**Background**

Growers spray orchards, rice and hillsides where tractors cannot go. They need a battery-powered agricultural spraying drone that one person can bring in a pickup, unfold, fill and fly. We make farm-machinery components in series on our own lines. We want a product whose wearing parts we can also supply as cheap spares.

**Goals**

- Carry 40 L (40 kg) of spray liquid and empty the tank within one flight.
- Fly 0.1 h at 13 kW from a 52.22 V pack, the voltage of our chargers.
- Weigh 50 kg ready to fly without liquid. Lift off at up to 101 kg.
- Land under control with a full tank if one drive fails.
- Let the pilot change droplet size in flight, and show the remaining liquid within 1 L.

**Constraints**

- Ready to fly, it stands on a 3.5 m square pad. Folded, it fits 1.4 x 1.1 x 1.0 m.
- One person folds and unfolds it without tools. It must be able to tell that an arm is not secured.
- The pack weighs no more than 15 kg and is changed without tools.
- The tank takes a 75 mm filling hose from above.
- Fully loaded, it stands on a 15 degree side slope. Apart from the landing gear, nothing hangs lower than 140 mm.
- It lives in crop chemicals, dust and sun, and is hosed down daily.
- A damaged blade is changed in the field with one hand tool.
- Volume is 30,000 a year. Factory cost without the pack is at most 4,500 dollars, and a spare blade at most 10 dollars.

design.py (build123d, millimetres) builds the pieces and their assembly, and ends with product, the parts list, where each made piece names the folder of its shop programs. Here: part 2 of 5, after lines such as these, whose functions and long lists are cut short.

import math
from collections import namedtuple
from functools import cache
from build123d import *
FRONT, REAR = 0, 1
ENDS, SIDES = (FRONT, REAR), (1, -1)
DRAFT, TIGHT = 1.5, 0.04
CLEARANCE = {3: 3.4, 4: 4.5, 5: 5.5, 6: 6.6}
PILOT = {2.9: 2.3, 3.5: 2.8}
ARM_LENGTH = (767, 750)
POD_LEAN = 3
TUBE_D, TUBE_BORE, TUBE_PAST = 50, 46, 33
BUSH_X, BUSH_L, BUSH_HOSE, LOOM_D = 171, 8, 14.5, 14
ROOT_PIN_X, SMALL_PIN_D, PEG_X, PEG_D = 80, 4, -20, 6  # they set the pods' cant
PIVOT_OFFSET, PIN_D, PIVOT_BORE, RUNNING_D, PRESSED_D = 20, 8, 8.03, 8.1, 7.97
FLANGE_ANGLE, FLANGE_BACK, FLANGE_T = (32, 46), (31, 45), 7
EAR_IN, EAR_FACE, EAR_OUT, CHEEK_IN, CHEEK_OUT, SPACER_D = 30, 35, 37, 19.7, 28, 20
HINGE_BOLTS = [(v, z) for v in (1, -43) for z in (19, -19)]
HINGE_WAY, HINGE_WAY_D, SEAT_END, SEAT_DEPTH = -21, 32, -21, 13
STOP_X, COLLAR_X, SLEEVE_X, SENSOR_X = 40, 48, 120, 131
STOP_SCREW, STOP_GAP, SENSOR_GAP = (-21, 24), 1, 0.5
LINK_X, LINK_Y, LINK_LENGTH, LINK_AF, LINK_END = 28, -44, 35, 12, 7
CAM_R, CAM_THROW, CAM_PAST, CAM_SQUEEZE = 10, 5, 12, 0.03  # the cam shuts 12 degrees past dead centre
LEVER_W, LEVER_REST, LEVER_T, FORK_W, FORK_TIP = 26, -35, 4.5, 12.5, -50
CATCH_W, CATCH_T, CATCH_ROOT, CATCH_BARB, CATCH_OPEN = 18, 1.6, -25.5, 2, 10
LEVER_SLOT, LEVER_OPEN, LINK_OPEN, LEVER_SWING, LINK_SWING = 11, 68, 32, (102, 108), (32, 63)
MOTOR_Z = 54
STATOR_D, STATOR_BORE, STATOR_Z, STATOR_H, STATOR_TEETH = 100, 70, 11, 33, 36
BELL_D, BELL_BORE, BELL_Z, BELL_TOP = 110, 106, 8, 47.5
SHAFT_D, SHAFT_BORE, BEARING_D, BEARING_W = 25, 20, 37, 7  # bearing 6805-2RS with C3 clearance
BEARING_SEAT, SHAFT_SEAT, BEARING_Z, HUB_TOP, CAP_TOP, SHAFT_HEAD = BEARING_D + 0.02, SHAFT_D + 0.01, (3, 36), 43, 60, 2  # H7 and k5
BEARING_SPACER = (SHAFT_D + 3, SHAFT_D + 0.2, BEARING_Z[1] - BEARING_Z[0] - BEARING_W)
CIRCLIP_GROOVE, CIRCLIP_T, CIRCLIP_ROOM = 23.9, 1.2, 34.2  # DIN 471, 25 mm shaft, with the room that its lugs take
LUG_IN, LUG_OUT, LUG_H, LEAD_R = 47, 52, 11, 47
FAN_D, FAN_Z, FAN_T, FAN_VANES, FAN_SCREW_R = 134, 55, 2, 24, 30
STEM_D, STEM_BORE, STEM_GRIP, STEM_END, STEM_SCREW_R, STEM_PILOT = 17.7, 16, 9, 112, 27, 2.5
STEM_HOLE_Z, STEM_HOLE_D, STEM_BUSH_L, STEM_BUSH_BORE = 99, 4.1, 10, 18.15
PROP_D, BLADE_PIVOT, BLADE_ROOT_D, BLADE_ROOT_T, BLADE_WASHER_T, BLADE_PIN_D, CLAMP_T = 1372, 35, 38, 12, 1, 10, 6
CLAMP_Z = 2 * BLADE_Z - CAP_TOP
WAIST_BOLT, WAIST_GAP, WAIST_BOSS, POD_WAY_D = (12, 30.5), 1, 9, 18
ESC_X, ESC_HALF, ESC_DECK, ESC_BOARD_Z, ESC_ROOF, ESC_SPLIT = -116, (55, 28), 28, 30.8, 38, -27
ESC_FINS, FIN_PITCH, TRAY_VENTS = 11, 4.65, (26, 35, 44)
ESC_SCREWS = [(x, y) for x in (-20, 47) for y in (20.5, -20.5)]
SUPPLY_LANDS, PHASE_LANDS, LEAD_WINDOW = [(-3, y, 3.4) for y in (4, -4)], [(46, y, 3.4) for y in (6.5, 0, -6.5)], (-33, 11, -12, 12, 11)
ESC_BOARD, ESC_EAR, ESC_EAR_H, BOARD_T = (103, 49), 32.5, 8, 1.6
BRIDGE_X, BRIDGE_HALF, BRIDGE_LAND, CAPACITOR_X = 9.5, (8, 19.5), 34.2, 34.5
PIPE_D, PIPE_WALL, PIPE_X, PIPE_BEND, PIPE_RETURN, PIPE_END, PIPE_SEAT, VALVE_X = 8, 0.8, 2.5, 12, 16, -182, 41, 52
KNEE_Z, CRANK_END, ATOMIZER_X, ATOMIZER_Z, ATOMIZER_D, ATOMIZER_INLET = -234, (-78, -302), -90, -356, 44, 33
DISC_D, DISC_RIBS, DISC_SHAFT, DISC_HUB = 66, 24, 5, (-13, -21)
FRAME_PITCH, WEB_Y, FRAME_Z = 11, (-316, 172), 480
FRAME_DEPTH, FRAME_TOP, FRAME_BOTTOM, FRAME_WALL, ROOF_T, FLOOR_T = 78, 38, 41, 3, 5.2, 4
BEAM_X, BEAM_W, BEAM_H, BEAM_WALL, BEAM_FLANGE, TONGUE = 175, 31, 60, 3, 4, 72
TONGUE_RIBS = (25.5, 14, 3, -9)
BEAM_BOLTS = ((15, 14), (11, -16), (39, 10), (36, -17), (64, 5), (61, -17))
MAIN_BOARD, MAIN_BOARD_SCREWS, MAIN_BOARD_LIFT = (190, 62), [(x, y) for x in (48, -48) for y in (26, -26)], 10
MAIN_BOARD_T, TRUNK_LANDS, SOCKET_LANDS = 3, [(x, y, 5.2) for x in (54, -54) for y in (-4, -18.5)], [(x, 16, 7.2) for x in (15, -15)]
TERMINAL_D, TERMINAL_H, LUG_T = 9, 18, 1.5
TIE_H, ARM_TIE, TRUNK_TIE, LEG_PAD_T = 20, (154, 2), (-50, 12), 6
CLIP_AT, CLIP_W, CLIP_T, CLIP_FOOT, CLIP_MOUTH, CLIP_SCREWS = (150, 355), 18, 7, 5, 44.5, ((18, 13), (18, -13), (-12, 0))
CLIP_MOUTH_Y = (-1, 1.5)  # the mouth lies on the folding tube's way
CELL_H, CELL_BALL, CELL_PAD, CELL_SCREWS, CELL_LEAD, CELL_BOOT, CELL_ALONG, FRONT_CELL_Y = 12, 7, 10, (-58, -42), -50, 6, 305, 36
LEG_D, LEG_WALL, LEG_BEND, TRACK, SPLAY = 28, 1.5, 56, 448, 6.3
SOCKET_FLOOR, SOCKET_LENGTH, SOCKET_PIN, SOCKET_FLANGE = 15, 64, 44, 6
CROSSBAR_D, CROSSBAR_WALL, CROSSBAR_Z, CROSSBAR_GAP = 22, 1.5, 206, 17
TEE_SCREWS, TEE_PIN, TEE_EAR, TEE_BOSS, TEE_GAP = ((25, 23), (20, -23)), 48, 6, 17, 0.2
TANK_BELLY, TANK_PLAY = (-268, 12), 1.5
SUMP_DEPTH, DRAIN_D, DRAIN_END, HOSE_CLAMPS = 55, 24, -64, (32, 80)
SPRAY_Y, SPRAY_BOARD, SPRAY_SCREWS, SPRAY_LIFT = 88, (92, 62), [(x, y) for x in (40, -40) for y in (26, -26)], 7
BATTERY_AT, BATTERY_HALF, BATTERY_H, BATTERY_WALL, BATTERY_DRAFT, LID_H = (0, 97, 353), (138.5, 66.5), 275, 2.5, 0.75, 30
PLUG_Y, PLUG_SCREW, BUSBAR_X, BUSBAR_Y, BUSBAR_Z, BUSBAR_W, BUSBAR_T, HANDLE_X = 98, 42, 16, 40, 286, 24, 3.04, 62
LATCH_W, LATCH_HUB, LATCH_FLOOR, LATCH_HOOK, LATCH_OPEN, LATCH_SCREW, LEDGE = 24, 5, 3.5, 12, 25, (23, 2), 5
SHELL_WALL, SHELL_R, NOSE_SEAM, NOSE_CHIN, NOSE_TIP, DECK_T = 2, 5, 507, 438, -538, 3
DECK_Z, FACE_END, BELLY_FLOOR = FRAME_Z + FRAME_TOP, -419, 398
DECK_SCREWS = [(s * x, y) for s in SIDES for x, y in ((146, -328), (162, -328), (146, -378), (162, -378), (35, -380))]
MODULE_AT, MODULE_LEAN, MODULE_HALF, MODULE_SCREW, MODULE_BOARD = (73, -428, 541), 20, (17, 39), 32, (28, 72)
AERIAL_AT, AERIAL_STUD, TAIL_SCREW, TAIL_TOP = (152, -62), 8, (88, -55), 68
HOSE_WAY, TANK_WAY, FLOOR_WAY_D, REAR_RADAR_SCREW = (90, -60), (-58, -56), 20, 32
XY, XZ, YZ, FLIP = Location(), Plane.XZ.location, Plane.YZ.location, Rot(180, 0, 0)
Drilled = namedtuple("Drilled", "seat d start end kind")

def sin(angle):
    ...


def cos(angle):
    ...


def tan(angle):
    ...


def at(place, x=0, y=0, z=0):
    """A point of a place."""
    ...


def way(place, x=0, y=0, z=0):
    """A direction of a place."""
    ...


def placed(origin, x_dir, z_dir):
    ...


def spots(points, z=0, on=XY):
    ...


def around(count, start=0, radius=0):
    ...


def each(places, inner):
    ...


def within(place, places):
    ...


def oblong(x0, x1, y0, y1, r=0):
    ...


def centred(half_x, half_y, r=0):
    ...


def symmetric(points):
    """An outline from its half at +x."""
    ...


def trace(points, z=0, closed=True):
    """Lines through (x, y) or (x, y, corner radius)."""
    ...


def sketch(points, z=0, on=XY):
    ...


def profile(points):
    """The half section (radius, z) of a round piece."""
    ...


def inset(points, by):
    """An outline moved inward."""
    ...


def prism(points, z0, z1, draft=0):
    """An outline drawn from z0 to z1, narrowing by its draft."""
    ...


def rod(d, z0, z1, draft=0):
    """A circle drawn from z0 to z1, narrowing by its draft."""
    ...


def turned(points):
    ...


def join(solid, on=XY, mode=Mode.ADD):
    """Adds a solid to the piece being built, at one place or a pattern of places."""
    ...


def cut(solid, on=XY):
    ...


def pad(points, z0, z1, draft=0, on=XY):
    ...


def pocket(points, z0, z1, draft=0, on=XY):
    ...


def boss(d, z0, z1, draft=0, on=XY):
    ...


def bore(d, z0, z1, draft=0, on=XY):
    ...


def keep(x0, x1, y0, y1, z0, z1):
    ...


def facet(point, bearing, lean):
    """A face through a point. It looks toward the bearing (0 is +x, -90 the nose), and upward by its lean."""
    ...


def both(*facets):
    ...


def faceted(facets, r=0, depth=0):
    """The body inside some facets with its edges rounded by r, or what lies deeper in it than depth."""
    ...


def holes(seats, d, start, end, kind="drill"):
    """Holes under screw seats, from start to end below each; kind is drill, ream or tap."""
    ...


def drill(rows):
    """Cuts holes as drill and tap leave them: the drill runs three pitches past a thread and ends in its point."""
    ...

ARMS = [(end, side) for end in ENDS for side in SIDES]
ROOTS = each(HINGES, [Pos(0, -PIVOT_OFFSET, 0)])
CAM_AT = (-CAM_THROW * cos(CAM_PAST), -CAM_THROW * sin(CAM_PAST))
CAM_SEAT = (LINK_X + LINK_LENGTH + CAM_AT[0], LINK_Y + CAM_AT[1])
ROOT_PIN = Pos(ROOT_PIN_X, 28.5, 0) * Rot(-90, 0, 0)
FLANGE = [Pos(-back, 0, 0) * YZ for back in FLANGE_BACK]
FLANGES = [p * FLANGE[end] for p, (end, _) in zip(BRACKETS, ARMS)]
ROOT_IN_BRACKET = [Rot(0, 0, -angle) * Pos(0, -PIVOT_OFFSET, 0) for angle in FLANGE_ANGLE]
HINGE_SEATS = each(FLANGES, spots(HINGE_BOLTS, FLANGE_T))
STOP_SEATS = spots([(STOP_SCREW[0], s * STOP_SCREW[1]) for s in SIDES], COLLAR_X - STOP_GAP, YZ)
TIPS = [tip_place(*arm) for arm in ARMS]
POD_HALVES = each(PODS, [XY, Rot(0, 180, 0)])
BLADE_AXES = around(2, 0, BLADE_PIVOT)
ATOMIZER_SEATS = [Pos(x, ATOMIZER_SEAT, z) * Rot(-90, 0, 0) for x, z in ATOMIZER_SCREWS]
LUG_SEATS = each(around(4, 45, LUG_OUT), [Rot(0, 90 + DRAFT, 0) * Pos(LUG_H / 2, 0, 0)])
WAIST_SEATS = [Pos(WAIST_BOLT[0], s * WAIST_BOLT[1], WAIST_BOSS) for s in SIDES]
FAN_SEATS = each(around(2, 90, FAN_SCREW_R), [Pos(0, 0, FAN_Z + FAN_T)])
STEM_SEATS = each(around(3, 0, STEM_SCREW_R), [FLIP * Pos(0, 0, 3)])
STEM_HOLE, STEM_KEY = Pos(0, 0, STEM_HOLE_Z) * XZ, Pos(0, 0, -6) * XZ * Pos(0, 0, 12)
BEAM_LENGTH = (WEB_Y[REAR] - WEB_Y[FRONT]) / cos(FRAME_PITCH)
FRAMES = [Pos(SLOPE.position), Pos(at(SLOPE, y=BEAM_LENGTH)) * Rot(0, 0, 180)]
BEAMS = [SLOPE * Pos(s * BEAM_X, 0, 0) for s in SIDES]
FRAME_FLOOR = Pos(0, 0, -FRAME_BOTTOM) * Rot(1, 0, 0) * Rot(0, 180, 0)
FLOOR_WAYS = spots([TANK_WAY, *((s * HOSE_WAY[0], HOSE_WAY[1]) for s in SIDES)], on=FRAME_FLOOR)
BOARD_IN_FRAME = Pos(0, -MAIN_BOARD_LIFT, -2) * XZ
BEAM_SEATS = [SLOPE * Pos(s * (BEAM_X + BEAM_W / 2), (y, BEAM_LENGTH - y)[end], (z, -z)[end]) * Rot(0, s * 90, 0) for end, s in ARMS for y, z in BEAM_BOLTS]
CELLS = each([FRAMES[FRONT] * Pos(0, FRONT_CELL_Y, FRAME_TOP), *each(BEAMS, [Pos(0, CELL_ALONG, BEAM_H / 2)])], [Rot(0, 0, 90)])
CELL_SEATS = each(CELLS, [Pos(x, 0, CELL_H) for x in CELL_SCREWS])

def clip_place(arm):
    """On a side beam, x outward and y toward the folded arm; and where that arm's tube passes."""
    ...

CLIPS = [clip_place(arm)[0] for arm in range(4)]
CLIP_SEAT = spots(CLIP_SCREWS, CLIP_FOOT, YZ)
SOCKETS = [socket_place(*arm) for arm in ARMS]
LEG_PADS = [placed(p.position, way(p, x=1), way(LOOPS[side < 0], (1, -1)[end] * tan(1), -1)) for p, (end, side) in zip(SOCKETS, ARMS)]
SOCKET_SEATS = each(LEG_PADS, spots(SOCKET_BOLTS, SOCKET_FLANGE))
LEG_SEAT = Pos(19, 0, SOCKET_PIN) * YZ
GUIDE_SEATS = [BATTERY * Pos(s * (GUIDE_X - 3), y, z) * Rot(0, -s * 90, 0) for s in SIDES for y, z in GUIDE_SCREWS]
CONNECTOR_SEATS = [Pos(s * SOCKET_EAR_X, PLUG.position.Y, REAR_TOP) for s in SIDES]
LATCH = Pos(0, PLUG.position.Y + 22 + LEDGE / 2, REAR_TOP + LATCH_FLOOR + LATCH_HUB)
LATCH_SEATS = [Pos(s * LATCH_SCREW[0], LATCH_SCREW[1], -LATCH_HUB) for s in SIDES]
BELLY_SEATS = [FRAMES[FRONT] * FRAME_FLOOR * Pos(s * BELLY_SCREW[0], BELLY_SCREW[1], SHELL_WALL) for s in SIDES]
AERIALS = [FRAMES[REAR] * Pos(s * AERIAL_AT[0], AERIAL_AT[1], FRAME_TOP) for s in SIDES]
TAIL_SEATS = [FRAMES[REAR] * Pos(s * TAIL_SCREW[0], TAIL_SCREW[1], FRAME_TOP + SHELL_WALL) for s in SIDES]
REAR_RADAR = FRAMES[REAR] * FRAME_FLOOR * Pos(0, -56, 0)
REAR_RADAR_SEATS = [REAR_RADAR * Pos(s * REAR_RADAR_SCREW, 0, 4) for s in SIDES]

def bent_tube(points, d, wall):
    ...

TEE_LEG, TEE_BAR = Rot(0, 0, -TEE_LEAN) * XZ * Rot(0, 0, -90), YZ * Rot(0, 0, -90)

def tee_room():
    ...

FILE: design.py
def tee_half(hole_d, taller=0):
    with BuildPart() as half:
        boss(LEG_D + 6, -38, 38, on=TEE_LEG)
        boss(CROSSBAR_D + 6, 0, 58, on=TEE_BAR)
        pad([(10, 34), (27, 31, 5), (48, 5), (48, -5), (22, -31, 5), (4, -34)], 0, 3.5, 3)
        boss(9, 0, TEE_EAR + taller, 2, spots(TEE_SCREWS))
        boss(9, 0, TEE_BOSS + taller, 2, Pos(TEE_PIN, 0, 0))
        keep(-50, 100, -50, 50, TEE_GAP, 50)
        cut(tee_room())
        bore(hole_d, -1, 25, 0.5, [*spots(TEE_SCREWS), Pos(TEE_PIN, 0, CROSSBAR_D / 2)])
    return half.part


def make_tee_cap():
    return tee_half(4.1)


def make_tee_body():
    with BuildPart() as body:
        add(tee_half(PILOT[3.5] + 0.15, 4))
        mirror(about=Plane.XY, mode=Mode.REPLACE)
    return body.part


def leg_socket_casting(arm):
    """A sleeve along z under a flange that leans to suit its corner of the frame."""
    frame = SOCKETS[arm].inverse() * LEG_PADS[arm]
    outline = [(20, 21, 18), (-16, 28, 8), (-33, 26, 8), (-55, 6, 7), (-55, -6, 7), (-33, -26, 8), (-16, -28, 8), (20, -21, 18)]
    with BuildPart() as socket:
        pad(outline, -20, 22, DRAFT)
        pocket(centred(90, 90), SOCKET_FLANGE, 60, on=frame)
        boss(37.5, -12, SOCKET_LENGTH, 1)
        pad(oblong(-21, 21.5, -6, 6, 1.5), -8, SOCKET_PIN + 8, 1)
        add(XZ * prism([(-39, 0), (-15, 0), (-15, SOCKET_PIN)], -5, 5) & prism(centred(60, 2.4), 0, SOCKET_PIN, 1))
        pocket(centred(90, 90), 0, -60, on=frame)
        bore(LEG_D - 0.6, SOCKET_LENGTH, SOCKET_FLOOR + 0.4, 1)
        bore(LEG_D - 2 * LEG_WALL, SOCKET_FLOOR + 1, -20, 1)
    return socket.part


def leg_socket_holes(arm):
    seats = within(SOCKETS[arm], SOCKET_SEATS[3 * arm:3 * arm + 3])
    return holes(seats, CLEARANCE[5], 0, SOCKET_FLANGE + 2) + holes([LEG_SEAT], 5.2, 0, 10) + holes([LEG_SEAT], 5, 30, 42, "tap")


def leg_socket(arm):
    with BuildPart() as socket:
        add(leg_socket_casting(arm))
        r = LEG_D / 2 + 0.05
        cut(turned([(0, SOCKET_FLOOR), (r, SOCKET_FLOOR), (r, SOCKET_LENGTH - 0.5), (r + 0.5, SOCKET_LENGTH), (0, SOCKET_LENGTH)]))
        pocket(centred(90, 90), 0, 5, on=LEG_SEAT)
        drill(leg_socket_holes(arm))
    return socket.part


def make_front_left_socket():
    return leg_socket(0)


def make_front_right_socket():
    return leg_socket(1)


def make_rear_left_socket():
    return leg_socket(2)


def make_rear_right_socket():
    return leg_socket(3)


# ---------------------------------------------------------------- frame
# A cross frame has its web on y = 0 and opens toward -y.


def frame_facets(end, hollow=0):
    """The faces of a cross frame as cast, or of the room inside it."""
    flange, leg = within(FRAMES[end], [FLANGES[2 * end], LEG_PADS[2 * end]])
    return [facet((0, -FRAME_WALL * hollow, 0), 90, 0), facet((0, -FRAME_DEPTH - 20, 0), -90, 0), facet((0, 0, FRAME_TOP + 0.3 - (ROOF_T + 0.3) * hollow), 90, 89),
            (at(FRAME_FLOOR, z=-FLOOR_T * hollow), way(FRAME_FLOOR, z=1)),
            *both((at(flange, z=-7 * hollow), way(flange, z=1)), (at(leg, z=-LEG_PAD_T * hollow), way(leg, z=1)))]


def frame_ways(end):
    return within(FRAMES[end], each(FLANGES[2 * end:2 * end + 2], [Pos(HINGE_WAY, 0, 0)]))


def frame_way_core(place, reach=6):
    """The cable way through an end wall, drawn sideways."""
    return placed(place.position, (0, 1, 0), (place.position.X, 0, 0)) * rod(HINGE_WAY_D - 0.5, -14, reach, -2)


@cache
def frame_casting(end):
    slope, outer, high = (1, -1)[end], BEAM_X + BEAM_W / 2 - BEAM_WALL, BEAM_H / 2 - BEAM_FLANGE - 1
    root, tip = oblong(outer - 7.6, outer + 1.2, -slope * high, slope * high), oblong(outer - 6.7, outer + 0.3, slope * (TONGUE * tan(FRAME_PITCH) - high), slope * (high - 1))
    with BuildPart() as frame:
        add(faceted(frame_facets(end), 2))
        for s in SIDES:  # tongues for the side beams
            loft([sketch([(s * x, z) for x, z, _ in section], -y, XZ) for section, y in ((root, -2), (tip, TONGUE))], ruled=True)
        cut(faceted(frame_facets(end, 1), 2))
        keep(-250, 250, -FRAME_DEPTH, 100, -60, 60)
        boss(7, 0, 2 - MAIN_BOARD_LIFT, -3, spots(MAIN_BOARD_SCREWS, on=BOARD_IN_FRAME))
        for z in TONGUE_RIBS:  # they lead the tongues' bending into the end walls
            for s in SIDES:
                sections = ((oblong(outer - 7.6, outer + 1.5, z - 2, z + 2), 2), (oblong(outer - 1, outer + 1.5, z - 1.6, z + 1.6), 17))
                loft([sketch([(s * x, h) for x, h, _ in section], y, XZ) for section, y in sections], ruled=True)
        for s in SIDES:  # cable ways into the side beams
            pocket(oblong(s * (outer - 24.5), s * (outer - 8), -23, 23, 4), -1, FRAME_WALL + 1, 5, XZ)
        for s in SIDES:
            if end == FRONT:
                pad(oblong(s * 76, s * 80.2, -14, 14, 1), 1, WEB_Y[FRONT] - TANK_BELLY[0] + TANK_PLAY, 1, XZ)  # stops ahead of the tank
            else:
                x = s * AERIAL_AT[0]
                pad(oblong(x - 9, x + 9, FRAME_TOP - AERIAL_STUD - 1.1, FRAME_TOP - 1), 1, 7 - AERIAL_AT[1], 1, XZ)  # lands for the aerials' studs
        for place in frame_ways(end):
            cut(frame_way_core(place))
    return frame.part


def frame_top_holes(end):
    if end == REAR:
        rows = holes(within(FRAMES[end], TAIL_SEATS), 4, SHELL_WALL, 8, "tap") + holes(within(FRAMES[end], AERIALS), 8, 0, AERIAL_STUD + 3, "tap")
        rows += holes(within(FRAMES[end], each([LATCH], LATCH_SEATS)), 4, LATCH_FLOOR, LATCH_FLOOR + 6.5, "tap")
        return rows + holes(within(FRAMES[end], CONNECTOR_SEATS), CLEARANCE[4], 0, 6)
    seats = within(FRAMES[end], spots(DECK_SCREWS, DECK_Z) + each(CELL_SEATS[:2], [Pos(0, 0, -CELL_H)]))
    return holes(seats, 4, 0, 7, "tap") + holes(within(FRAMES[end], [CELLS[0] * Pos(CELL_LEAD, 0, 0)]), 9, 0, 6)


def frame_side_holes(end):
    own = lambda seats, count: within(FRAMES[end], seats[count * end:count * (end + 1)])
    rows = holes(own(HINGE_SEATS, 8), 6, FLANGE_T, FLANGE_T + 9, "tap") + holes(own(SOCKET_SEATS, 6), 5, SOCKET_FLANGE, SOCKET_FLANGE + 8, "tap")
    rows += holes(own(BEAM_SEATS, 2 * len(BEAM_BOLTS)), 6, BEAM_WALL, 13, "tap") + holes(spots(MAIN_BOARD_SCREWS, on=BOARD_IN_FRAME), 3, 0, 11, "tap")
    if end == FRONT:
        return rows + holes(within(FRAMES[end], BELLY_SEATS), 4, SHELL_WALL, 7.5, "tap")
    rows += holes(within(FRAMES[end], REAR_RADAR_SEATS), 4, 4, 9.5, "tap") + holes(within(FRAMES[end], [REAR_RADAR]), 12, 0, 5)
    return rows + holes(FLOOR_WAYS, FLOOR_WAY_D, 0, 8)


def plug_window():
    middle = WEB_Y[REAR] - BATTERY_AT[1] - PLUG_Y
    return oblong(-33, 33, middle - 13, middle + 13, 4)


def cross_frame(end):
    outer = BEAM_X + BEAM_W / 2 - BEAM_WALL
    with BuildPart() as frame:
        add(frame_casting(end))
        pocket(centred(250, 100), FRAME_TOP, 60)
        for s in SIDES:
            pocket(oblong(s * outer, s * 210, 0, TONGUE + 1), -40, 40)
        if end == REAR:
            pocket(plug_window(), FRAME_TOP - 6, 60)
        drill(frame_top_holes(end) + frame_side_holes(end))
    return frame.part


def make_front_frame():
    return cross_frame(FRONT)


def make_rear_frame():
    return cross_frame(REAR)


def beam_holes(k):
    """Of the left (0) or right (1) side beam."""
    own = lambda seats: within(BEAMS[k], seats)
    rows = holes(own([seat for seat in BEAM_SEATS if seat.position.X * SIDES[k] > 0]), 6.2, 0, 4)
    rows += holes(own(each(CLIPS[k::2], CLIP_SEAT)), 3, CLIP_FOOT, CLIP_FOOT + 4.5, "tap") + holes(own(GUIDE_SEATS[4 * k:4 * k + 4]), 3, 3, 7.5, "tap")
    return rows + holes(own(CELL_SEATS[2 * k + 2:2 * k + 4]), 4, CELL_H, CELL_H + 5.5, "tap") + holes(own([CELLS[k + 1] * Pos(CELL_LEAD, 0, 0)]), 9, 0, 5)


def side_beam(k):
    with BuildPart() as beam:
        with BuildSketch(Plane.XZ):
            RectangleRounded(BEAM_W, BEAM_H, 2)
            RectangleRounded(BEAM_W - 2 * BEAM_WALL, BEAM_H - 2 * BEAM_FLANGE, 0.5, mode=Mode.SUBTRACT)
        extrude(amount=-BEAM_LENGTH - 10)
        extrude(beam.faces().sort_by(Axis.Y)[0], 10)
        for y, side in ((0, Keep.TOP), (BEAM_LENGTH, Keep.BOTTOM)):
            split(bisect_by=Plane((0, y, 0), z_dir=(0, cos(FRAME_PITCH), -sin(FRAME_PITCH))), keep=side)
        drill(beam_holes(k))
    return beam.part


def make_left_beam():
    return side_beam(0)


def make_right_beam():
    return side_beam(1)


def make_load_cell():
    """A bending bar along x; the tank rests on a pad that swivels on its ball."""
    with BuildPart() as cell:
        pad([(-65, 0), (-35, 0), (-35, 2), (10, 2), (10, CELL_H), (-65, CELL_H)], -9, 9, on=XZ)
        pocket(oblong(-30, -12, 4, 10, 2.9), -10, 10, on=XZ)
        join(cell_ball(), Pos(0, 0, CELL_H))
        boss(5, 0, -CELL_BOOT, on=Pos(CELL_LEAD, 0, 0))  # the lead's rubber boot
        bore(CLEARANCE[4], 0, CELL_H, on=[Pos(x, 0, 0) for x in CELL_SCREWS])
    return cell.part


def cell_ball():
    return turned([(0, -1), (CELL_BALL, -1), (CELL_BALL, CELL_BALL, CELL_BALL), (0, CELL_BALL)])


def make_load_pad():
    with BuildPart() as swivel:
        boss(18, 3.5, CELL_PAD)
        cut(cell_ball())
    return swivel.part


def make_floor_grommet():
    """Lines a hole where a hose or the tank's cable enters the rear frame."""
    r = FLOOR_WAY_D / 2
    with BuildPart() as grommet:
        revolve(profile([(r - 1.2, -7), (r + 0.15, -7), (r + 0.15, 0), (r + 2.5, 0), (r + 2.5, 2, 1), (r - 1.2, 2, 1)]), Axis.Z)
    return grommet.part


def make_tie_mount():
    """A cable tie passes under its bridge; the bundle lies along x."""
    with BuildPart() as mount:
        pad(centred(7, 7, 2), 0, 2)
        pad(centred(4.5, 4, 1), 2, TIE_H)
        pocket(centred(2.8, 5), TIE_H - 4.5, TIE_H - 2)
    return mount.part


def clip_moulding(end):
    """A ribbed jaw of hard TPU (70 Shore D) on two struts. The folded arm's tube snaps into it, and comes out with about 40 N at the pod."""
    jaw = clip_place(2 * end)[1]
    x, y, r, lip = round(jaw.X), round(jaw.Y), TUBE_D / 2 + 1, CLIP_MOUTH / 2
    with BuildPart() as clip:
        pad(oblong(0, CLIP_FOOT, -19, 29), 0, CLIP_W, 0.5)
        pad([(3, 5.5), (x - 12, y - r + 1), (x - 15, y - r + 5), (3, 10.5)], 0, CLIP_W / 2, 1)
        pad([(3, 20.5), (x - r - 9, y + 26), (x - r - 10, y + 33), (3, 28.5)], 0, CLIP_W / 2, 1)
        pad([(3, 8), (x - 14, y - r + 3), (x - r - 10, y + 28), (3, 25)], 0, 2)
        boss(2 * (r + CLIP_T), 0, CLIP_W / 2, 1, Pos(x, y, 0))
        boss(2 * r + 42, 0, 3.7, 1, Pos(x - 4, y + 2, 0))
        bore(2 * r, 0, CLIP_W, -1, Pos(x, y, 0))
        pocket([(0, -lip), (20, -lip), (44, -r - 11), (44, r + 11), (20, lip), (0, lip)], 0, CLIP_W, -1, Pos(x, y + CLIP_MOUTH_Y[end], 0))
        mirror(about=Plane.XY)
    return clip.part


def clip_holes():
    return holes(CLIP_SEAT, CLEARANCE[3], 0, CLIP_FOOT + 1)


def arm_clip(end):
    with BuildPart() as clip:
        add(clip_moulding(end))
        drill(clip_holes())
    return clip.part


def make_low_arm_clip():
    return arm_clip(FRONT)


def make_high_arm_clip():
    return arm_clip(REAR)


# ---------------------------------------------------------------- hinge and lock


def stop_cut(end):
    """All between a bracket's ears that lies beyond its flight stop."""
    return ROOT_IN_BRACKET[end] * prism(oblong(STOP_X - STOP_GAP, 150, -150, 150), -50, 50)


def stop_rib_y(end):
    return at(ROOT_IN_BRACKET[end], STOP_X - STOP_GAP, STOP_SCREW[0]).Y


def bracket_cores(end):
    """They thin the corners where flange and ear meet the stop rib and the pivot's band."""
    pins = [place * rod(5, 0, 5, 8) for place in spots([(stop_rib_y(end), s * (EAR_IN + 1)) for s in SIDES], on=FLANGE[end])]
    x = -FLANGE_BACK[end]
    return pins + [XZ * prism([(x, s * (EAR_IN + 2)), (x + 6, s * (EAR_IN + 8)), (x + 6, s * 90), (x, s * 90)], -60, 150) for s in SIDES]


@cache
def bracket_casting(end):
    """A fork about the pivot (z), drawn along x from its flange."""
    back, arm = FLANGE_BACK[end], ROOT_IN_BRACKET[end]
    link, wall = at(arm, LINK_X, LINK_Y), stop_rib_y(end)
    nose, heel = at(arm, STOP_X + 3, -47), at(arm, STOP_X + 5, 36)
    outline = [(-back, link.Y - 13), (nose.X, link.Y - 11.5, 6), (heel.X, heel.Y, 6), (heel.X, 10.5, 8), (-back, 12.5)]
    with BuildPart() as ribs:  # the stop screws bear on their ends; the link lies between them
        for s in SIDES:
            pad(oblong(wall - 2.9, wall + 3.3, s * 7, s * (EAR_IN + 2)), 2, back + 20, 1, FLANGE[end])
        cut(stop_cut(end))
    with BuildPart() as bracket:
        pivot_band = [(-back, -13), (10, -10.5, 9.5), (10, 9.5, 9.5), (-back, 11)]  # it thickens each ear from the flange to the pivot
        for side_view, half, draft in ((outline, EAR_FACE + 0.6, 1), (pivot_band, EAR_OUT + 0.3, 0.6)):
            add(prism(side_view, -40, 40) & FLANGE[end] * prism(centred(120, half + back * tan(draft)), 0, 120, draft))
        root, mouth = (EAR_IN - 0.5 + x * tan(0.75) for x in (FLANGE_T - back, 80))
        pocket([(FLANGE_T - back, root, 2), (80, mouth), (80, -mouth), (FLANGE_T - back, -root, 2)], -20, 100, on=XZ)
        add(ribs.part)
        pad(oblong(7, 11, -EAR_IN - 2, EAR_IN + 2), 2, back - SEAT_DEPTH - 2, 1, FLANGE[end])  # a side wall ties the ears to the flange
        add(bracket_cores(end), mode=Mode.SUBTRACT)
        bore(HINGE_WAY_D, -1, FLANGE_T + 1, -5, FLANGE[end] * Pos(HINGE_WAY, 0, 0))
    return bracket.part


def bracket_bolt_holes(end):
    return holes(spots(HINGE_BOLTS, FLANGE_T, FLANGE[end]), CLEARANCE[6], 0, FLANGE_T + 1)


def bracket_pin_holes(end):
    pins = ((XY, PIN_D), (ROOT_IN_BRACKET[end] * Pos(LINK_X, LINK_Y, 0), PRESSED_D))
    return [Drilled(place * Pos(0, 0, EAR_OUT + 1), d, 0, 2 * EAR_OUT + 3, "ream") for place, d in pins]


def hinge_bracket(end):
    with BuildPart() as bracket:
        add(bracket_casting(end))
        pocket(oblong(SEAT_END, 40, -EAR_IN, EAR_IN, 9.5), -SEAT_DEPTH, 60, on=YZ)  # seats of the spacers
        bore(18, EAR_OUT, 45, on=[XY, FLIP])
        drill(bracket_bolt_holes(end) + bracket_pin_holes(end))
    return bracket.part


def make_front_hinge_bracket():
    return hinge_bracket(FRONT)


def make_rear_hinge_bracket():
    return hinge_bracket(REAR)


@cache
def arm_root_casting():
    """A sleeve along x, a collar with the lock's fork, and two cheeks that reach back to the pivot."""
    parting = (STOP_X + COLLAR_X) / 2
    floor = LINK_Y + LINK_AF / 2 / cos(30) + 0.1  # the shut link lies on it
    prong = [(-29, 15, 2), (FORK_TIP, 13.5, 2), (FORK_TIP, FORK_W / 2, 1), (floor, FORK_W / 2, 1)]
    collar = [(34, 29, 1), (-29, 29, 7), *prong]
    collar += [(y, -z, r) for y, z, r in reversed(collar)]
    with BuildPart() as cheek:
        extrude(sketch([(STOP_X, -13), (STOP_X, 33), (-12, 32, 11.8), (-12, 11.3, 11.8)], 15), 20)
        join(prism(oblong(-40, 50, CHEEK_IN, CHEEK_OUT + 0.75), STOP_X + 1, -14, 0.6), YZ, Mode.INTERSECT)
    with BuildPart() as root:
        for x in (STOP_X, COLLAR_X):
            pad(collar, parting, x, DRAFT, YZ)
        for s in SIDES:  # stock for the cam's saddle
            pad([(y, s * z, r) for y, z, r in [(floor - 2, 14, 1), (FORK_TIP + 0.15, 13.3, 2), (FORK_TIP + 0.15, 6.45, 1), (floor - 2, 6.45, 1)]], COLLAR_X, COLLAR_X + 1.4, DRAFT, YZ)
        boss(57.6, COLLAR_X, SLEEVE_X, 0.9, YZ)
        bore(TUBE_D - 0.5, SLEEVE_X, COLLAR_X + 0.4, 0.9, YZ)
        cut(rod(TUBE_BORE + 0.4, COLLAR_X + 1, STOP_X - 1, DRAFT) & prism(oblong(-14, 30, -30, 30), COLLAR_X + 1, STOP_X - 1, DRAFT), YZ)
        for s in SIDES:  # the collar is cored behind the cheeks
            pocket([(14, s * 26.8, 0.6), (31.5, s * 26.8, 1), (31.5, s * 19, 1), (23.5, s * 19, 1)], COLLAR_X, parting + 0.2, 5, YZ)
        add([cheek.part, cheek.part.mirror(Plane.XY)])
    return root.part

def stop_screw_holes():
    """The stop screws set the lock: they take up the play of its pins until the lever closes hard."""
    return holes(each(STOP_SEATS, [Pos(0, 0, STOP_X - COLLAR_X + STOP_GAP) * FLIP]), 5, 0, COLLAR_X - STOP_X + 2, "tap")


def root_pin_holes():
    return holes([ROOT_PIN], SMALL_PIN_D - 0.03, 0, 6, "ream")


def make_arm_root():
    r = TUBE_D / 2 + 0.08
    with BuildPart() as root:
        add(arm_root_casting())
        cut(turned([(0, COLLAR_X), (r, COLLAR_X), (r, SLEEVE_X - 0.5), (r + 0.5, SLEEVE_X), (0, SLEEVE_X)]), YZ)
        bore(SPACER_D + 1, CHEEK_OUT, 35, on=each([Pos(0, PIVOT_OFFSET, 0)], [XY, FLIP]))
        pocket(oblong(-CAM_R, CAM_R, -CAM_R, CAM_R + CAM_THROW + 1, CAM_R), -16, 16, on=Pos(*CAM_SEAT))  # the saddle's lip keeps the cam from rolling out
        drill(holes([Pos(0, PIVOT_OFFSET, CHEEK_OUT + 1)], PIVOT_BORE, 0, 2 * CHEEK_OUT + 3, "ream") + stop_screw_holes() + root_pin_holes())
    return root.part


def pivot_outline():
    r, end = PIN_D / 2 - 0.015, 0.1 - 2 * EAR_OUT
    return [(0, 3.5), (6.5, 3.5), (7.5, 2.5), (7.5, 0), (r, 0), (r, end + 0.5), (r - 0.3, end), (0, end)]


def pivot_holes():
    return holes([Pos(0, 0, pivot_outline()[-1][1]) * FLIP], 5, 0, 14, "tap")


def make_pivot_pin():
    with BuildPart() as pin:
        revolve(profile(pivot_outline()), Axis.Z)
        drill(pivot_holes())
    return pin.part


def ring(outer, inner, height):
    with BuildPart() as part:
        with BuildSketch():
            Circle(outer / 2)
            Circle(inner / 2, mode=Mode.SUBTRACT)
        extrude(amount=height)
    return part.part


def make_pivot_spacer():
    return ring(SPACER_D, PIN_D + 0.3, EAR_IN - CHEEK_OUT - 0.15)


def lock_link_holes():
    return holes(spots([(0, 0), (LINK_LENGTH, 0)], LINK_AF / 2), RUNNING_D, 0, LINK_AF + 1, "ream")


def make_lock_link():
    with BuildPart() as link:
        with BuildSketch(Plane.YZ.offset(-LINK_END)):
            RegularPolygon(LINK_AF / 2, 6, major_radius=False)
        extrude(amount=LINK_LENGTH + 2 * LINK_END)
        drill(lock_link_holes())
    return link.part


def lock_lever_section():
    """A cam about the origin, and a handle that lies along the arm; its tip turns up to let a finger under.

    The hardened link pin, which spans the bracket's ears, is the lock's spring: it bows as the cam passes dead centre.
    """
    inner = LEVER_REST - LINK_Y
    outer = inner - LEVER_T
    with BuildSketch(mode=Mode.PRIVATE) as section:
        with Locations(CAM_AT):
            Circle(CAM_R + CAM_SQUEEZE)
        add(sketch([(-4, -10.6), (24, -7, 20), (55, outer, 20), (79, outer, 12), (97, -2, 1.5), (98.5, 1.8, 1.5), (80, inner, 16), (54, inner, 24), (22, -0.5, 10), (-1, 7.6)]))
    return section.sketch


def lock_lever_holes():
    return holes([Pos(0, 0, LEVER_W / 2)], PRESSED_D, 0, LEVER_W + 1, "ream")


def lock_lever_casting():
    with BuildPart() as lever:
        extrude(lock_lever_section(), LEVER_W, both=True)
        join(prism(centred(100, LEVER_W / 2 + 0.3), 12, -13, DRAFT), XZ, Mode.INTERSECT)
        pocket(oblong(-20, LEVER_SLOT, -FORK_W / 2, FORK_W / 2, 0.5), 11.5, -13, -DRAFT, XZ)
    return lever.part


def make_lock_lever():
    with BuildPart() as lever:
        add(lock_lever_casting())
        drill(lock_lever_holes())
    return lever.part


def make_lock_sensor():
    """Lies on the tube and reports an open lock. It stands close under the shut lever, as aluminium shortens its range."""
    with BuildPart() as sensor:
        pad(oblong(SENSOR_X - 8, SENSOR_X + 8, -6, 6, 2), 23, -LEVER_REST - SENSOR_GAP, on=XZ)
        bore(TUBE_D, 0, 200, on=YZ)
    return sensor.part


def make_lock_catch():
    """A collar round the tube (z). The shut lever lies on its two posts, under a barb that a thumb must push aside."""
    edge, over, half = LEVER_W / 2 + 0.3, LEVER_REST - LEVER_T - 0.3, CATCH_W / 2
    back, barb = edge + CATCH_T, LEVER_W / 2 - CATCH_BARB
    with BuildPart() as catch:
        boss(TUBE_D + 5, 0, half, 1)
        for s in SIDES:
            pad(oblong(LEVER_REST, -24, s * 5, s * 9), 0, half, 0.6)
        pad([(-20, edge), (over, edge), (over, barb), (over - 1, barb), (over - 6, edge + 0.6, 3), (over - 11, edge + 5, 0.6), (over - 9.8, edge + 6.4, 0.6),
             (over - 4.5, back, 3), (-20, back)], 0, half, 0.6)
        bore(TUBE_D + 0.1, 0, half, -1)
        pocket(oblong(-40, 0, -6.1, 6.1), 0, half, -1)  # the sensor lies in this gap
        mirror(about=Plane.XY)
    return catch.part


def make_cable_bush():
    """Sits in the tube behind the hinge, and grips the harness at its centre and the hose below it. It opens at a slit to go round them."""
    r = TUBE_BORE / 2 - 0.03
    with BuildPart() as bush:
        revolve(profile([(0, 0), (r, 0), (r - 0.1, BUSH_L), (r - 1.8, BUSH_L), (r - 2, 2, 0.6), (0, 2)]), Axis.Z)
        for x, d in ((0, LOOM_D), (BUSH_HOSE, 8.2)):
            boss(d + 3.2, 1, BUSH_L, 1, Pos(x, 0, 0))
            bore(d, BUSH_L, 0, 0.5, Pos(x, 0, 0))
        pocket(oblong(0, r + 1, -1.5, 1.5), BUSH_L, 0, 1)
    return bush.part


def arm_tube(arm):
    """Bought cut and pierced: windows for leads, a way down to the stem, and holes for the root's pin and the pod's pegs. Its origin is the pod's centre."""
    end = ARMS[arm][0]
    with BuildPart() as tube:
        join(ring(TUBE_D, TUBE_BORE, ARM_LENGTH[end] - COLLAR_X + TUBE_PAST), Pos(COLLAR_X - ARM_LENGTH[end], 0, 0) * YZ * Rot(0, 0, 90))
        pocket(inset(oblong(*LEAD_WINDOW), -1.6), -30, 30, on=Pos(ESC_X, 0, 0) * XZ)
        bore(PEG_D + 0.1, 20, 30, on=within(TIPS[arm], each(POD_HALVES[2 * arm:2 * arm + 2], [Pos(PEG_X, 0, 0)])))
        bore(SMALL_PIN_D + 0.05, 0, -8, on=within(TIPS[arm], [ROOTS[arm] * ROOT_PIN]))
        pocket(oblong(-26, 8, -8, 8, 7.9), 0, -30)
        bore(8, 0, 30, on=within(TIPS[arm], [ROOTS[arm] * Pos(SENSOR_X, 0, 0) * XZ]))
    return tube.part


# ---------------------------------------------------------------- pod


def bracket_form(depth):
    """The waisted basket between the tube and a motor."""
    rows = [(32, 37.5, 9, WAIST_GAP - depth), (42, 42, 16, 43), (42.3, 42.3, 16.1, MOTOR_Z + depth)]
    eight = lambda x, y, c: symmetric([(x - c, -y, 12), (x, c - y, 12), (x, y - c, 12), (x - c, y, 12)])
    return Solid.make_loft([trace(inset(eight(x, y, c), depth), z) for x, y, c, z in rows], ruled=True)


def bracket_windows():
    """Four triangles that leave a cross of ribs."""
    return [[(-11, 15, 1), (11, 15, 1), (0, 26.5, 1)], [(-12, 45, 1), (12, 45, 1), (0, 32.5, 1)], [(-16, 16, 1), (-17, 44, 1), (-3, 29.5, 1)], [(16, 16, 1), (17, 44, 1), (3, 29.5, 1)]]


SADDLE = Rot(0, POD_LEAN, 0) * YZ * Rot(0, 0, -90)


def bracket_notch():
    """Opens the basket's ends for air and the feed pipe."""
    return YZ * prism(symmetric([(9, 31, 3), (17, 60)]), -60, 60)


@cache
def motor_bracket_room():
    with BuildPart() as room:
        add(bracket_form(3))
        bore(TUBE_D + 6, -60, 60, on=SADDLE)
        pocket(centred(60, 60), -5, 5)
        pocket(centred(WAIST_BOLT[0] + 5, 60), 4, WAIST_BOSS, 3)
        pocket(oblong(39, 60, -6, 6, 3), MOTOR_Z + 4, 0, -1, around(4, 45))
    return room.part


@cache
def motor_bracket_casting():
    with BuildPart() as bracket:
        add(bracket_form(0))
        cut(motor_bracket_room())
        bore(TUBE_D, -60, 60, on=SADDLE)
        boss(PEG_D, TUBE_D / 2 + 1, TUBE_BORE / 2 + 0.2, DRAFT, Pos(PEG_X, 0, -PEG_X * tan(POD_LEAN)))  # keys the pod to the tube
        cut(bracket_notch())
        bore(POD_WAY_D + 1, 20, 35, 3, Pos(-6, 0, 0))
        for window in bracket_windows():
            pocket(window, 46, 33, 2, [XZ, Rot(0, 0, 180) * XZ])
    return bracket.part


def waist_holes():
    return holes(WAIST_SEATS, CLEARANCE[4], 0, WAIST_BOSS) + holes([Pos(-2 * WAIST_BOLT[0], 0, 0) * seat for seat in WAIST_SEATS], 4, 0, WAIST_BOSS + 1, "tap")


def lug_threads():
    return holes(each([Pos(0, 0, MOTOR_Z)], LUG_SEATS), 5, 4.5, 15, "tap")


def make_motor_bracket():
    with BuildPart() as bracket:
        add(motor_bracket_casting())
        cut(ring(120, 2 * LUG_IN - 0.06, 20), Pos(0, 0, MOTOR_Z - LUG_H - 1))  # pilot for the motor's lugs
        drill(waist_holes() + lug_threads())
    return bracket.part


@cache
def motor_base_casting():
    r, seat = BELL_D / 2, STATOR_BORE / 2
    with BuildPart() as lug:
        pad(oblong(40, LUG_OUT, -8, 8, 2.5), 0, -LUG_H, DRAFT)
        bore(2 * LUG_IN - 1.4, 1, -LUG_H, -DRAFT)
    with BuildPart() as base:
        revolve(profile([(18.1, 0), (r + 0.02, 0), (r - 0.1, 6.5), (r - 2.2, 6.5), (r - 2.4, 2.5), (seat + 1.8, 2.5), (seat + 1.5, STATOR_Z + 0.3), (seat + 0.9, STATOR_Z + 0.3),
                         (seat + 0.3, HUB_TOP), (seat - 1.8, HUB_TOP), (seat - 2.6, 4, 1), (22, 4, 1), (21.2, HUB_TOP), (18.1, HUB_TOP), (17.9, 36.3), (17.4, 36.3),
                         (17, 23), (17.4, 9.7), (17.8, 9.7)]), Axis.Z)
        pad(oblong(20.5, seat - 0.5, -1.4, 1.4), 2, 36, 1, around(6, 30))
        join(lug.part, around(4, 45))
        pocket(oblong(LEAD_R - 7, LEAD_R + 4.5, -10.5, 10.5, 2), -1, 3, -3, around(4))  # air and leads
    return base.part


def motor_base_holes():
    return holes(LUG_SEATS, 5.2, 0, 6) + holes(STEM_SEATS, 3, 3, 8, "tap")


def make_motor_base():
    r, seat, (low, high) = BEARING_SEAT / 2, STATOR_BORE / 2 - 0.02, BEARING_Z
    with BuildPart() as base:
        add(motor_base_casting())
        cut(turned([(0, -15), (LUG_IN, -15), (LUG_IN, 0), (r + 0.5, 0), (r, 0.5), (r, low + BEARING_W), (0, low + BEARING_W)]))
        cut(turned([(0, high), (r, high), (r, HUB_TOP - 0.5), (r + 0.5, HUB_TOP), (0, HUB_TOP)]))
        cut(turned([(seat, STATOR_Z), (40, STATOR_Z), (40, HUB_TOP), (seat - 0.5, HUB_TOP), (seat, HUB_TOP - 0.5)]))
        drill(motor_base_holes())
    return base.part


def make_stator():
    """Wound and potted; its three leads leave under the winding at +y."""
    with BuildPart() as stator:
        with BuildSketch(Plane.XY.offset(STATOR_Z)):
            Circle(STATOR_D / 2)
            Circle(STATOR_BORE / 2, mode=Mode.SUBTRACT)
            with PolarLocations(STATOR_D / 2, STATOR_TEETH, 180 / STATOR_TEETH):
                Rectangle(4, 2, mode=Mode.SUBTRACT)
        extrude(amount=STATOR_H)
        pad([(38, -2.8), (47.5, -3.6), (47.5, 3.6), (38, 2.8)], STATOR_Z - 3, STATOR_Z + STATOR_H + 2.2, on=around(STATOR_TEETH))
    return stator.part


def make_magnet_ring():
    with BuildPart() as magnets:
        with BuildSketch(Plane.XY.offset(STATOR_Z)):
            Circle(BELL_BORE / 2 - 0.03)
            Circle(STATOR_D / 2 + 0.5, mode=Mode.SUBTRACT)
            with PolarLocations(STATOR_D / 2, 42):
                Rectangle(3, 0.8, mode=Mode.SUBTRACT)
        extrude(amount=STATOR_H)
    return magnets.part


def make_bell_ring():
    with BuildPart() as bell:
        add(ring(BELL_D, BELL_BORE, BELL_TOP - BELL_Z))
        chamfer(bell.edges().group_by(Axis.Z)[-1], 0.4)
    return bell.part


@cache
def bell_cap_casting():
    """A spoked wheel: rim for the bell ring, hub for the shaft, and a post for each blade."""
    r, spigot = BELL_D / 2, BELL_BORE / 2
    with BuildPart() as cap:
        revolve(profile([(spigot - 2.2, 44.5), (spigot + 0.3, 44.5), (spigot + 0.4, BELL_TOP), (r, BELL_TOP), (r - 0.1, 50), (spigot - 2.2, 50), (spigot - 2.4, BELL_TOP)]), Axis.Z)
        pad(oblong(14, spigot - 1, -2.2, 2.2), BELL_TOP, FAN_Z, 2, around(8))
        revolve(profile([(12.1, HUB_TOP), (14.2, HUB_TOP), (14.4, BELL_TOP), (16.3, BELL_TOP), (16, CAP_TOP), (12.2, CAP_TOP), (11.9, BELL_TOP)]), Axis.Z)
        boss(20, BELL_TOP, CAP_TOP, DRAFT, BLADE_AXES)
        for s in SIDES:  # ties for the blades' pull
            pad(oblong(13 - BLADE_PIVOT, -4, s * 5, s * 8.2), BELL_TOP, FAN_Z, 2, BLADE_AXES)
        boss(8, BELL_TOP, FAN_Z, 2, around(2, 90, FAN_SCREW_R))
        bore(5, BELL_TOP, CAP_TOP, -2, BLADE_AXES)
    return cap.part


def bell_cap_holes():
    return holes(each(BLADE_AXES, [Pos(0, 0, CAP_TOP)]), 8, 0, 15, "tap") + holes(FAN_SEATS, 3, FAN_T, 10.5, "tap")


def make_bell_cap():
    with BuildPart() as cap:
        add(bell_cap_casting())
        bore(SHAFT_D - 0.05, 40, 70)
        cut(ring(120, BELL_BORE - 0.05, 10), Pos(0, 0, BELL_TOP - 10))
        drill(bell_cap_holes())
    return cap.part


def make_fan_disc():
    """Draws air through the windings and throws it out at its rim."""
    r = FAN_D / 2
    with BuildPart() as fan:
        revolve(profile([(17, FAN_Z), (r, FAN_Z), (r - 0.1, FAN_Z + FAN_T, 1), (17.1, FAN_Z + FAN_T)]), Axis.Z)
        pad(oblong(BLADE_PIVOT + 10, r - 0.5, -0.8, 0.8), FAN_Z, BELL_TOP - 1, 0.75, around(FAN_VANES, 180 / FAN_VANES))
        bore(BELL_D + 1, 50.2, 40, -3)
        bore(20.5, 50, 60, on=BLADE_AXES)
        bore(CLEARANCE[3], 1, -3, on=FAN_SEATS)
    return fan.part


def shaft_outline():
    r, low = SHAFT_SEAT / 2, BEARING_Z[0]
    return [(r - 0.5, 0.3), (r, 0.8), (r, low - 1.3), (CIRCLIP_GROOVE / 2, low - 1.3), (CIRCLIP_GROOVE / 2, low), (r, low), (r, CAP_TOP), (r + 2, CAP_TOP), (r + 2, CAP_TOP + SHAFT_HEAD)]


def make_motor_shaft():
    with BuildPart() as shaft:
        revolve(profile([*shaft_outline(), (SHAFT_BORE / 2, CAP_TOP + SHAFT_HEAD), (SHAFT_BORE / 2, 0.3)]), Axis.Z)
    return shaft.part


def make_bearing_spacer():
    """Between the inner rings: pressing the shaft in or out doesn't load the balls."""
    return ring(*BEARING_SPACER)


def make_circlip():
    with BuildPart() as clip:
        add(ring(28.6, CIRCLIP_GROOVE, CIRCLIP_T))
        pocket(oblong(10, 20, -1.5, 1.5), -1, 2)
    return clip.part


def blade_clamp_casting():
    """A bridge over both blade roots; its hub stands on the shaft's head."""
    outline = symmetric([(14, -21, 16), (BLADE_PIVOT + 13, -12.5, 12), (BLADE_PIVOT + 13, 12.5, 12), (14, 21, 16)])
    hub = CAP_TOP + SHAFT_HEAD - CLAMP_Z
    with BuildPart() as clamp:
        pad(outline, 0, 11, 3)
        pocket(inset(outline, 3.4), CLAMP_T, 12, -3)
        pad(centred(14.5, 19, 9), 0, hub, DRAFT)  # the folded blades stop against it
        boss(29, 1, 11, 2)
        bore(SHAFT_BORE + 1, 0, 11, -2)
        pocket(centred(11, 15.5, 6), 0, hub, -2)
        bore(BLADE_PIN_D - 1.5, 0, CLAMP_T, -3, BLADE_AXES)
    return clamp.part


def blade_clamp_holes():
    return holes(each(BLADE_AXES, [Pos(0, 0, CLAMP_T)]), BLADE_PIN_D + 0.1, 0, CLAMP_T + 1, "ream")


def make_blade_clamp():
    with BuildPart() as clamp:
        add(blade_clamp_casting())
        drill(blade_clamp_holes())
    return clamp.part


def make_blade_washer():
    return ring(32, BLADE_PIN_D + 0.2, BLADE_WASHER_T)


def stem_cap_casting():
    """The motor's circlip turns inside the spigot."""
    r, room = BEARING_SEAT / 2, CIRCLIP_ROOM / 2
    with BuildPart() as cap:
        boss(44, 0.3, -3, 3)
        pad(oblong(15, STEM_SCREW_R + 5, -5, 5, 4.5), 0.3, -3, 3, around(3))
        boss(24, -2, -STEM_GRIP, 2)
        join(turned([(room, 0), (r + 0.4, 0), (r + 0.3, STEM_PILOT), (room + 0.2, STEM_PILOT)]))
        bore(CIRCLIP_ROOM + 0.1, 0.3, -0.3, 5)
        bore(STEM_D - 0.5, 0, -STEM_GRIP, 2)
    return cap.part


def stem_pilot_outline():
    """The cap's spigot centres it in the motor's bearing seat."""
    r = BEARING_SEAT / 2 - 0.02
    return [(r - 0.4, STEM_PILOT), (r, STEM_PILOT - 0.4), (r, 0), (STEM_SCREW_R + 6, 0)]


def stem_cap_holes():
    return holes(STEM_SEATS, CLEARANCE[3], 0, 4) + holes([STEM_KEY], 3, 0, 4.5, "tap")


def make_stem_cap():
    with BuildPart() as cap:
        add(stem_cap_casting())
        cut(turned([*stem_pilot_outline(), (STEM_SCREW_R + 6, STEM_PILOT)]))
        bore(STEM_D - TIGHT, 1, -STEM_GRIP)
        drill(stem_cap_holes())
    return cap.part


def stem_holes():
    cap = Pos(0, 0, STEM_GRIP)
    return holes([cap * STEM_HOLE * Pos(0, 0, STEM_D / 2)], STEM_HOLE_D, 0, STEM_D + 2) + holes([cap * STEM_KEY], 3.1, 3, 6)


def make_stem():
    """Pressed into its cap and keyed by a screw, it stands still inside the lower motor's shaft; lance or aerial hangs in its cross hole."""
    with BuildPart() as stem:
        add(ring(STEM_D, STEM_BORE, STEM_END + STEM_GRIP))
        drill(stem_holes())
    return stem.part


def make_stem_bush():
    """Turns with the shaft, clear of the stem, and catches it when the lance is knocked."""
    return ring(SHAFT_BORE + 2 * TIGHT, STEM_BUSH_BORE, STEM_BUSH_L)


def make_rod_aerial():
    with BuildPart() as aerial:
        top = CLAMP_Z + 14
        revolve(profile([(STEM_D / 2 + 0.05, top), (18, top), (18, top + 4), (12, top + 14), (11.5, STEM_END + 4), (9.5, STEM_END + 8), (8, 168, 5), (0, 168),
                         (0, STEM_END), (STEM_D / 2 + 0.05, STEM_END)]), Axis.Z)
        bore(4, 0, 20, on=STEM_HOLE)
    return aerial.part


def tray_vents():
    """Slots in the side walls let wash water out."""
    return [Pos(x, 0, 0) * XZ * prism(symmetric([(2.5, -1), (2.1, 16, 1.8)]), -40, 40) for x in TRAY_VENTS]


def make_controller_tray():
    """Two of these clamp the tube between them. z runs from the tube's axis out through the controller."""
    outline, ears = centred(ESC_HALF[0], ESC_HALF[1] + 0.5, 4), spots([(0, s * ESC_EAR) for s in SIDES])
    with BuildPart() as tray:
        pad(outline, 0.3, ESC_DECK, 1)
        pad(centred(5, ESC_EAR + 4, 3.9), 0.3, ESC_EAR_H, 2)
        pocket(inset(outline, 2), 0, ESC_DECK - 2, 1)
        boss(6.4, ESC_DECK - 1, ESC_BOARD_Z, 2, spots(ESC_SCREWS))
        boss(6, ESC_DECK - 1, 21, 1, spots(ESC_SCREWS))
        bore(TUBE_D, -60, 60, on=YZ)
        add(tray_vents(), mode=Mode.SUBTRACT)
        pad(inset(oblong(*LEAD_WINDOW), -1.4), ESC_DECK - 1, 18.5, 0.5)  # lines the tube's window, so that no lead touches the carbon
        pocket(oblong(*LEAD_WINDOW), 18, 35, 0.5)
        pocket(oblong(-36, -28, -6, 2, 1), ESC_DECK, ESC_DECK - 0.6, 3)  # room for the board's crystal
        bore(PILOT[2.9], 20, 35, on=spots(ESC_SCREWS))
        for d, ear in zip((3.2, PILOT[2.9]), ears):
            bore(d, 0, ESC_EAR_H + 1, on=ear)
    return tray.part


def controller_room():
    x, y = ESC_HALF
    with BuildPart() as room:
        pad(oblong(ESC_SPLIT + 1.8, x - 2.4, 1.8 - y, y - 1.8, 2), ESC_DECK - 1, ESC_ROOF - 2, 2)
        pad(oblong(29, x - 3.2, -15, 15, 2), ESC_ROOF - 3, 50, 2)
        pad(centred(6.7, y - 2.6, 2), ESC_ROOF - 3, 50, 2, Pos(CAPACITOR_X, 0, 0))
        pocket(centred(*BRIDGE_HALF, 1), BRIDGE_LAND, ESC_ROOF, -5, Pos(BRIDGE_X, 0, 0))  # a land comes down to the transistors
        for sx, sy in ESC_SCREWS:
            pocket(oblong(sx - (8, 3.2)[sx > 0], sx + (3.2, 8)[sx > 0], sy * 0.84, sy * 1.6, 3), ESC_BOARD_Z + BOARD_T, ESC_ROOF, -2)
        pad(symmetric([(11, ESC_DECK - 1), (10, 40, 3)]), x - 5, x + 1, on=YZ)  # phase leads
        pad(symmetric([(25.2, ESC_DECK - 1), (25, ESC_BOARD_Z + BOARD_T)]), ESC_SPLIT - 1, ESC_SPLIT + 4, on=YZ)  # the board runs on under the lens
    return room.part


def make_controller_case():
    """Fins over the power stage, and a box over the capacitors and phase leads."""
    x, y = ESC_HALF
    with BuildPart() as case:
        pad(oblong(ESC_SPLIT, x - 0.6, -y, y, 3.5), ESC_DECK, ESC_ROOF, 2)
        pad(oblong(27, x - 1, -17, 17, 3.5), ESC_ROOF, 52, 2)
        pad(centred(8.4, y - 0.8, 3.5), ESC_ROOF, 52, 2, Pos(CAPACITOR_X, 0, 0))
        for fin in (FIN_PITCH * k - 24 for k in range(ESC_FINS)):
            reach = 16 if fin < -15 else y - 1
            pad(oblong(fin - 1.1, fin + 1.1, -reach, reach), ESC_ROOF, 53, DRAFT)
        cut(controller_room())
        bore(3.2, ESC_BOARD_Z, ESC_ROOF, -2, spots(ESC_SCREWS))
    return case.part


def make_thermal_pad():
    """Squeezed between the metal tops of the bridge's transistors and the case."""
    with BuildPart() as filler:
        pad(centred(*BRIDGE_HALF), BRIDGE_LAND, BRIDGE_LAND - 1, on=Pos(BRIDGE_X, 0, 0))
    return filler.part


def lens_form(depth):
    y = ESC_HALF[1]
    return faceted([facet((0, 0, 50), 0, 90), facet((0, 0, 15), 0, -90), facet((ESC_SPLIT - 0.2, 0, ESC_DECK), 0, 1), facet((0.6 - ESC_HALF[0], 0, ESC_DECK), 180, 10),
                    facet((0, y, ESC_DECK), 90, 3), facet((0, -y, ESC_DECK), -90, 3)], 4, depth)


def lens_mouth():
    return prism(oblong(ESC_SPLIT - 4, 0, -25.2, 25.2), ESC_DECK - 1, 36, 1)


def make_lamp_lens():
    with BuildPart() as lens:
        add(lens_form(0))
        cut(lens_form(1.6))
        keep(-60, 0, -40, 40, ESC_DECK, 60)
        cut(lens_mouth())
    return lens.part


def board(size, screws, lands=(), thickness=BOARD_T):
    """A bare board with its screw holes and the holes (x, y, d) for heavy wires."""
    with BuildPart() as part:
        with BuildSketch():
            RectangleRounded(*size, 2)
            for x, y, d in [*((*screw, 3.2) for screw in screws), *lands]:
                with Locations((x, y)):
                    Circle(d / 2, mode=Mode.SUBTRACT)
        extrude(amount=thickness)
    return part.part


def make_controller_board():
    return board(ESC_BOARD, ESC_SCREWS, SUPPLY_LANDS + PHASE_LANDS)


def make_distribution_board():
    return board(MAIN_BOARD, MAIN_BOARD_SCREWS, TRUNK_LANDS, MAIN_BOARD_T)


def make_power_board():
    return board(MAIN_BOARD, MAIN_BOARD_SCREWS, TRUNK_LANDS + SOCKET_LANDS, MAIN_BOARD_T)


def make_trunk_terminal():
    """Soldered into a main board on the bench; a trunk's lug is screwed on to it, clear above the arm plugs."""
    with BuildPart() as terminal:
        boss(TERMINAL_D, 0, TERMINAL_H)
        boss(5, 0, -MAIN_BOARD_T - 1)
        bore(5, TERMINAL_H, TERMINAL_H - 11)
    return terminal.part


def make_module_board():
    return board(MODULE_BOARD, [(0, s * MODULE_SCREW) for s in SIDES])


def can(x, y, height):
    """A module in its screening can, or a pad."""
    with BuildPart() as part:
        pad(centred(x / 2, y / 2, 0.5), 0, height)
    return part.part


def make_spray_board():
    return board(SPRAY_BOARD, SPRAY_SCREWS)


# ---------------------------------------------------------------- spray system


def barb(d, length):
    """A hose spigot along z."""
    r = d / 2
    return turned([(0, 0), (r, 0), (r, length - 3.5), (r + 0.5, length - 3.2), (r - 0.2, length), (0, length)])


def make_valve():
    """A solenoid valve that plugs the end of a rear arm; drawn open."""
    with BuildPart() as valve:
        join(turned([(2.7, 4), (3.5, 4), (3.5, 18), (TUBE_BORE / 2 - 0.05, 18), (TUBE_BORE / 2 - 0.05, TUBE_PAST), (24.5, TUBE_PAST), (24.5, 41), (16, 41), (16, VALVE_X + 6, 2),
                     (PIPE_D / 2 - TIGHT, VALVE_X + 6), (PIPE_D / 2 - TIGHT, PIPE_SEAT), (2.7, PIPE_SEAT)]), YZ)
        pad(oblong(42, VALVE_X + 5, 8, 36, 2), -11, 11)
    return valve.part


def feed_pipe_path():
    """In the pod's upright plane: out of the valve, round a return bend and down the stem."""
    start, turn = at(SADDLE, z=PIPE_SEAT), at(SADDLE, z=VALVE_X + 25)
    low = turn.Z - PIPE_RETURN * (1 + tan(45 - POD_LEAN / 2))
    return [(start.X, start.Z), (turn.X, turn.Z, PIPE_RETURN), (turn.X, low, PIPE_RETURN), (PIPE_X, low, PIPE_BEND), (PIPE_X, PIPE_END)]


def make_feed_pipe():
    return bent_tube(feed_pipe_path(), PIPE_D, PIPE_WALL)


def make_atomizer_motor():
    """Its flange leads the liquid from the hose barb to the middle of the disc."""
    inlet = Pos(ATOMIZER_INLET, 0, 0)
    with BuildPart() as motor:
        boss(ATOMIZER_D, 0, 38)
        boss(DISC_D + 2, 0, -8)
        boss(14, 0, -8, on=inlet)
        join(barb(PIPE_D, 14), inlet)
        bore(5, -6, 15, on=inlet)
        bore(5, 9, ATOMIZER_INLET, on=Pos(0, 0, -4) * YZ)
        bore(5.2, -9, -1.4, on=Pos(10, 0, 0))
        bore(DISC_SHAFT + 0.06, -9, 30)
        bore(3, 0, -11, on=ATOMIZER_SEATS)
    return motor.part


def make_atomizer_shaft():
    """A flat drives the disc, and a lock nut draws it against the collar."""
    top, bottom = DISC_HUB
    with BuildPart() as shaft:
        boss(DISC_SHAFT, 30, bottom + 0.5)
        pocket(oblong(2, 4, -3, 3), top, bottom)
        boss(8, top, top + 3)
        boss(4, bottom + 0.5, bottom - 5.5, on=Rot(0, 0, 180))
    return shaft.part


def make_atomizer_disc():
    r, (top, bottom) = DISC_D / 2, DISC_HUB
    with BuildPart() as disc:
        revolve(profile([(0, top), (4.7, top), (4.8, -16), (14, -16), (r, -11), (r, -12.2), (14.2, -18), (4.8, -18), (4.6, bottom), (0, bottom)]), Axis.Z)
        rib = prism(oblong(15, r - 0.6, -0.6, 0.6), -17, -9.8, 1) & turned([(14, -17), (r, -11.6), (r, -9), (14, -9)])
        join(rib, around(DISC_RIBS, 7))
        cut(rod(DISC_SHAFT + 0.24, top, bottom, 0.5) - prism(oblong(2.15, 4, -3, 3), top, bottom, -0.5))
    return disc.part


def sump_form(depth):
    return prism(centred(20 - depth, 19 - depth, 6 - depth), depth, depth - SUMP_DEPTH, 0.5)
